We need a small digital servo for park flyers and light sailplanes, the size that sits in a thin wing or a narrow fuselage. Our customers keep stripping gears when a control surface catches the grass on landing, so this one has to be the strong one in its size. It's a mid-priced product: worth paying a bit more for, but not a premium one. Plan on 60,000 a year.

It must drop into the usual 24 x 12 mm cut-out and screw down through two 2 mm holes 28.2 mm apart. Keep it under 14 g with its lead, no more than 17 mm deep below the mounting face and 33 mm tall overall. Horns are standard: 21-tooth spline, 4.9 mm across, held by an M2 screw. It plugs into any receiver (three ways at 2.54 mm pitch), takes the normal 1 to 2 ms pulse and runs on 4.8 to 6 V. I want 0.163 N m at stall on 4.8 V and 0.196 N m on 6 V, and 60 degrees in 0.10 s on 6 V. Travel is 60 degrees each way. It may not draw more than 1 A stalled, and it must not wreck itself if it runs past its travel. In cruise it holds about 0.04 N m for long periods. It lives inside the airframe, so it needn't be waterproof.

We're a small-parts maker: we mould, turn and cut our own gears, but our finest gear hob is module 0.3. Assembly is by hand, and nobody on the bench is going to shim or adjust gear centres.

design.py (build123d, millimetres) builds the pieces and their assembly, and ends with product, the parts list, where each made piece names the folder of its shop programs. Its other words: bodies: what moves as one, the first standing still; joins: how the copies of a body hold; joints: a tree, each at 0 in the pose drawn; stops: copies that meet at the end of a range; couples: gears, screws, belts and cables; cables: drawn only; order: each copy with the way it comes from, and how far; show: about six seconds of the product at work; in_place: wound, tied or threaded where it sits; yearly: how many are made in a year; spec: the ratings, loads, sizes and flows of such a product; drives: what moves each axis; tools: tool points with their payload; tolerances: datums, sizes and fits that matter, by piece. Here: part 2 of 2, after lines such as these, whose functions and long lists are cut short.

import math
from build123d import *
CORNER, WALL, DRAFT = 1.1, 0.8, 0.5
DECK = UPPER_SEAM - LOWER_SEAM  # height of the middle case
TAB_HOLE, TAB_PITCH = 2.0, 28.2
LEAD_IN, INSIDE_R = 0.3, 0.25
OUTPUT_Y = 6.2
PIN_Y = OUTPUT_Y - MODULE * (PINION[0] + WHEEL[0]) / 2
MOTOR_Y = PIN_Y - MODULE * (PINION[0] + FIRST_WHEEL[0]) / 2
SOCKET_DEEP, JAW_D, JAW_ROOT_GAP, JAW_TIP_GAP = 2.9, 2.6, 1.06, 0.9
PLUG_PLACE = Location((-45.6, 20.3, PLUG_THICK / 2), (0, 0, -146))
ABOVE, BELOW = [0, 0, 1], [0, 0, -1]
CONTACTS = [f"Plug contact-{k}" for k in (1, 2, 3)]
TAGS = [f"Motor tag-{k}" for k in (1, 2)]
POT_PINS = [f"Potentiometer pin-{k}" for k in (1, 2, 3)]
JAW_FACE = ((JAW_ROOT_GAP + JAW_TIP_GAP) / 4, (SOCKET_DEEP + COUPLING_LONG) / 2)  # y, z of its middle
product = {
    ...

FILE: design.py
    # The lead has no step: it is crimped, and soldered to the board, before the board goes in
    # The board drops over the motor's tags and the potentiometer's pins, and is soldered from below. Each gear is greased as it goes on
    "order": [
        {"put": ["Middle case-1"]},
        {"put": ["Sensor sleeve-1"], "from": ABOVE, "travel": 5},
        {"put": ["Gear pin-1"], "from": ABOVE, "travel": 5},
        {"put": ["Potentiometer-1", "Potentiometer shaft-1", *POT_PINS], "from": BELOW, "travel": 20},
        {"group": "motor", "steps": [{"put": ["Motor can-1", "Motor rotor-1", "Motor brush cap-1", *TAGS]}, {"put": ["Motor pinion-1"], "from": ABOVE, "travel": 4}]},
        {"put": ["@motor"], "from": BELOW, "travel": 16},
        {"put": ["Control board-1"], "from": BELOW, "travel": 5},
        {"group": "first gear", "steps": [{"put": ["First pinion-1"]}, {"put": ["First wheel-1"], "from": BELOW, "travel": 3}]},
        {"put": ["@first gear"], "from": ABOVE, "travel": 10},
        {"group": "second gear", "steps": [{"put": ["Second pinion-1"]}, {"put": ["Second wheel-1"], "from": BELOW, "travel": 3}]},
        {"put": ["@second gear"], "from": ABOVE, "travel": 10},
        {"group": "third gear", "steps": [{"put": ["Third pinion-1"]}, {"put": ["Third wheel-1"], "from": BELOW, "travel": 3}]},
        {"put": ["@third gear"], "from": ABOVE, "travel": 10},
        {"group": "output", "steps": [{"put": ["Output shaft-1"]}, {"put": ["Stop pin-1"], "from": [0, 1, 0], "travel": 4},
                                      {"put": ["Sensor coupling-1"], "from": BELOW, "travel": 6}]},
        {"put": ["@output"], "from": ABOVE, "travel": 8},
        {"group": "top", "steps": [{"put": ["Top cover-1"]}, {"put": ["Bearing inner ring-1", "Bearing outer ring-1"], "from": BELOW, "travel": 12}]},
        {"put": ["@top"], "from": ABOVE, "travel": 16},
        {"group": "bottom", "steps": [{"put": ["Bottom cover-1"]}, {"put": ["Insulating pad-1"], "from": ABOVE, "travel": 8}]},
        {"put": ["@bottom"], "from": BELOW, "travel": 8},
        {"put": [f"Case screw-{k}" for k in (1, 2, 3, 4)], "from": BELOW, "travel": 20},
        {"put": ["Label-1"], "from": ABOVE, "travel": 4},
        {"group": "plug", "steps": [{"put": ["Plug housing-1"]}, {"put": CONTACTS, "from": list(-Plane(PLUG_PLACE).x_dir), "travel": 16}]},
        {"put": ["@plug"], "from": ABOVE, "travel": 10},
        {"put": ["Twist tie-1"], "in_place": "tied"},
    ],
    "show": [
        {"move": {"output": 45}, "seconds": 0.8},
        {"move": {"output": -45}, "seconds": 1.2},
        {"move": {"output": 60}, "seconds": 1.4},
        {"move": {"output": -60}, "seconds": 1.6},
        {"move": {"output": 0}, "seconds": 1.0},
    ],
    "tolerances": {
        "Middle case": {"datums": [[3, 0, DECK], [0, PIN_Y, DECK - WALL]],
                        "features": [{"at": [0, OUTPUT_Y, DECK - WALL], "size": "H7", "position": 0.04}, {"at": [0, MOTOR_Y, DECK - LEAD_IN], "position": 0.1}]},
        "Sensor coupling": {"datums": [[JAW_D / 2, 0, 0], [0, -JAW_FACE[0], JAW_FACE[1]]], "features": [{"at": [0, *JAW_FACE], "place": 0.04}]},
    },
    # The watts are those at stall
    "spec": {"grams": 12.7, "volts": 6, "watts": 4.8, "mates": [["Output shaft-1", "M2"], ["Top cover-1", f"holes {TAB_PITCH}"]],
             "loads": [{"joint": "output", "newton_metres": 0.196}]},
}
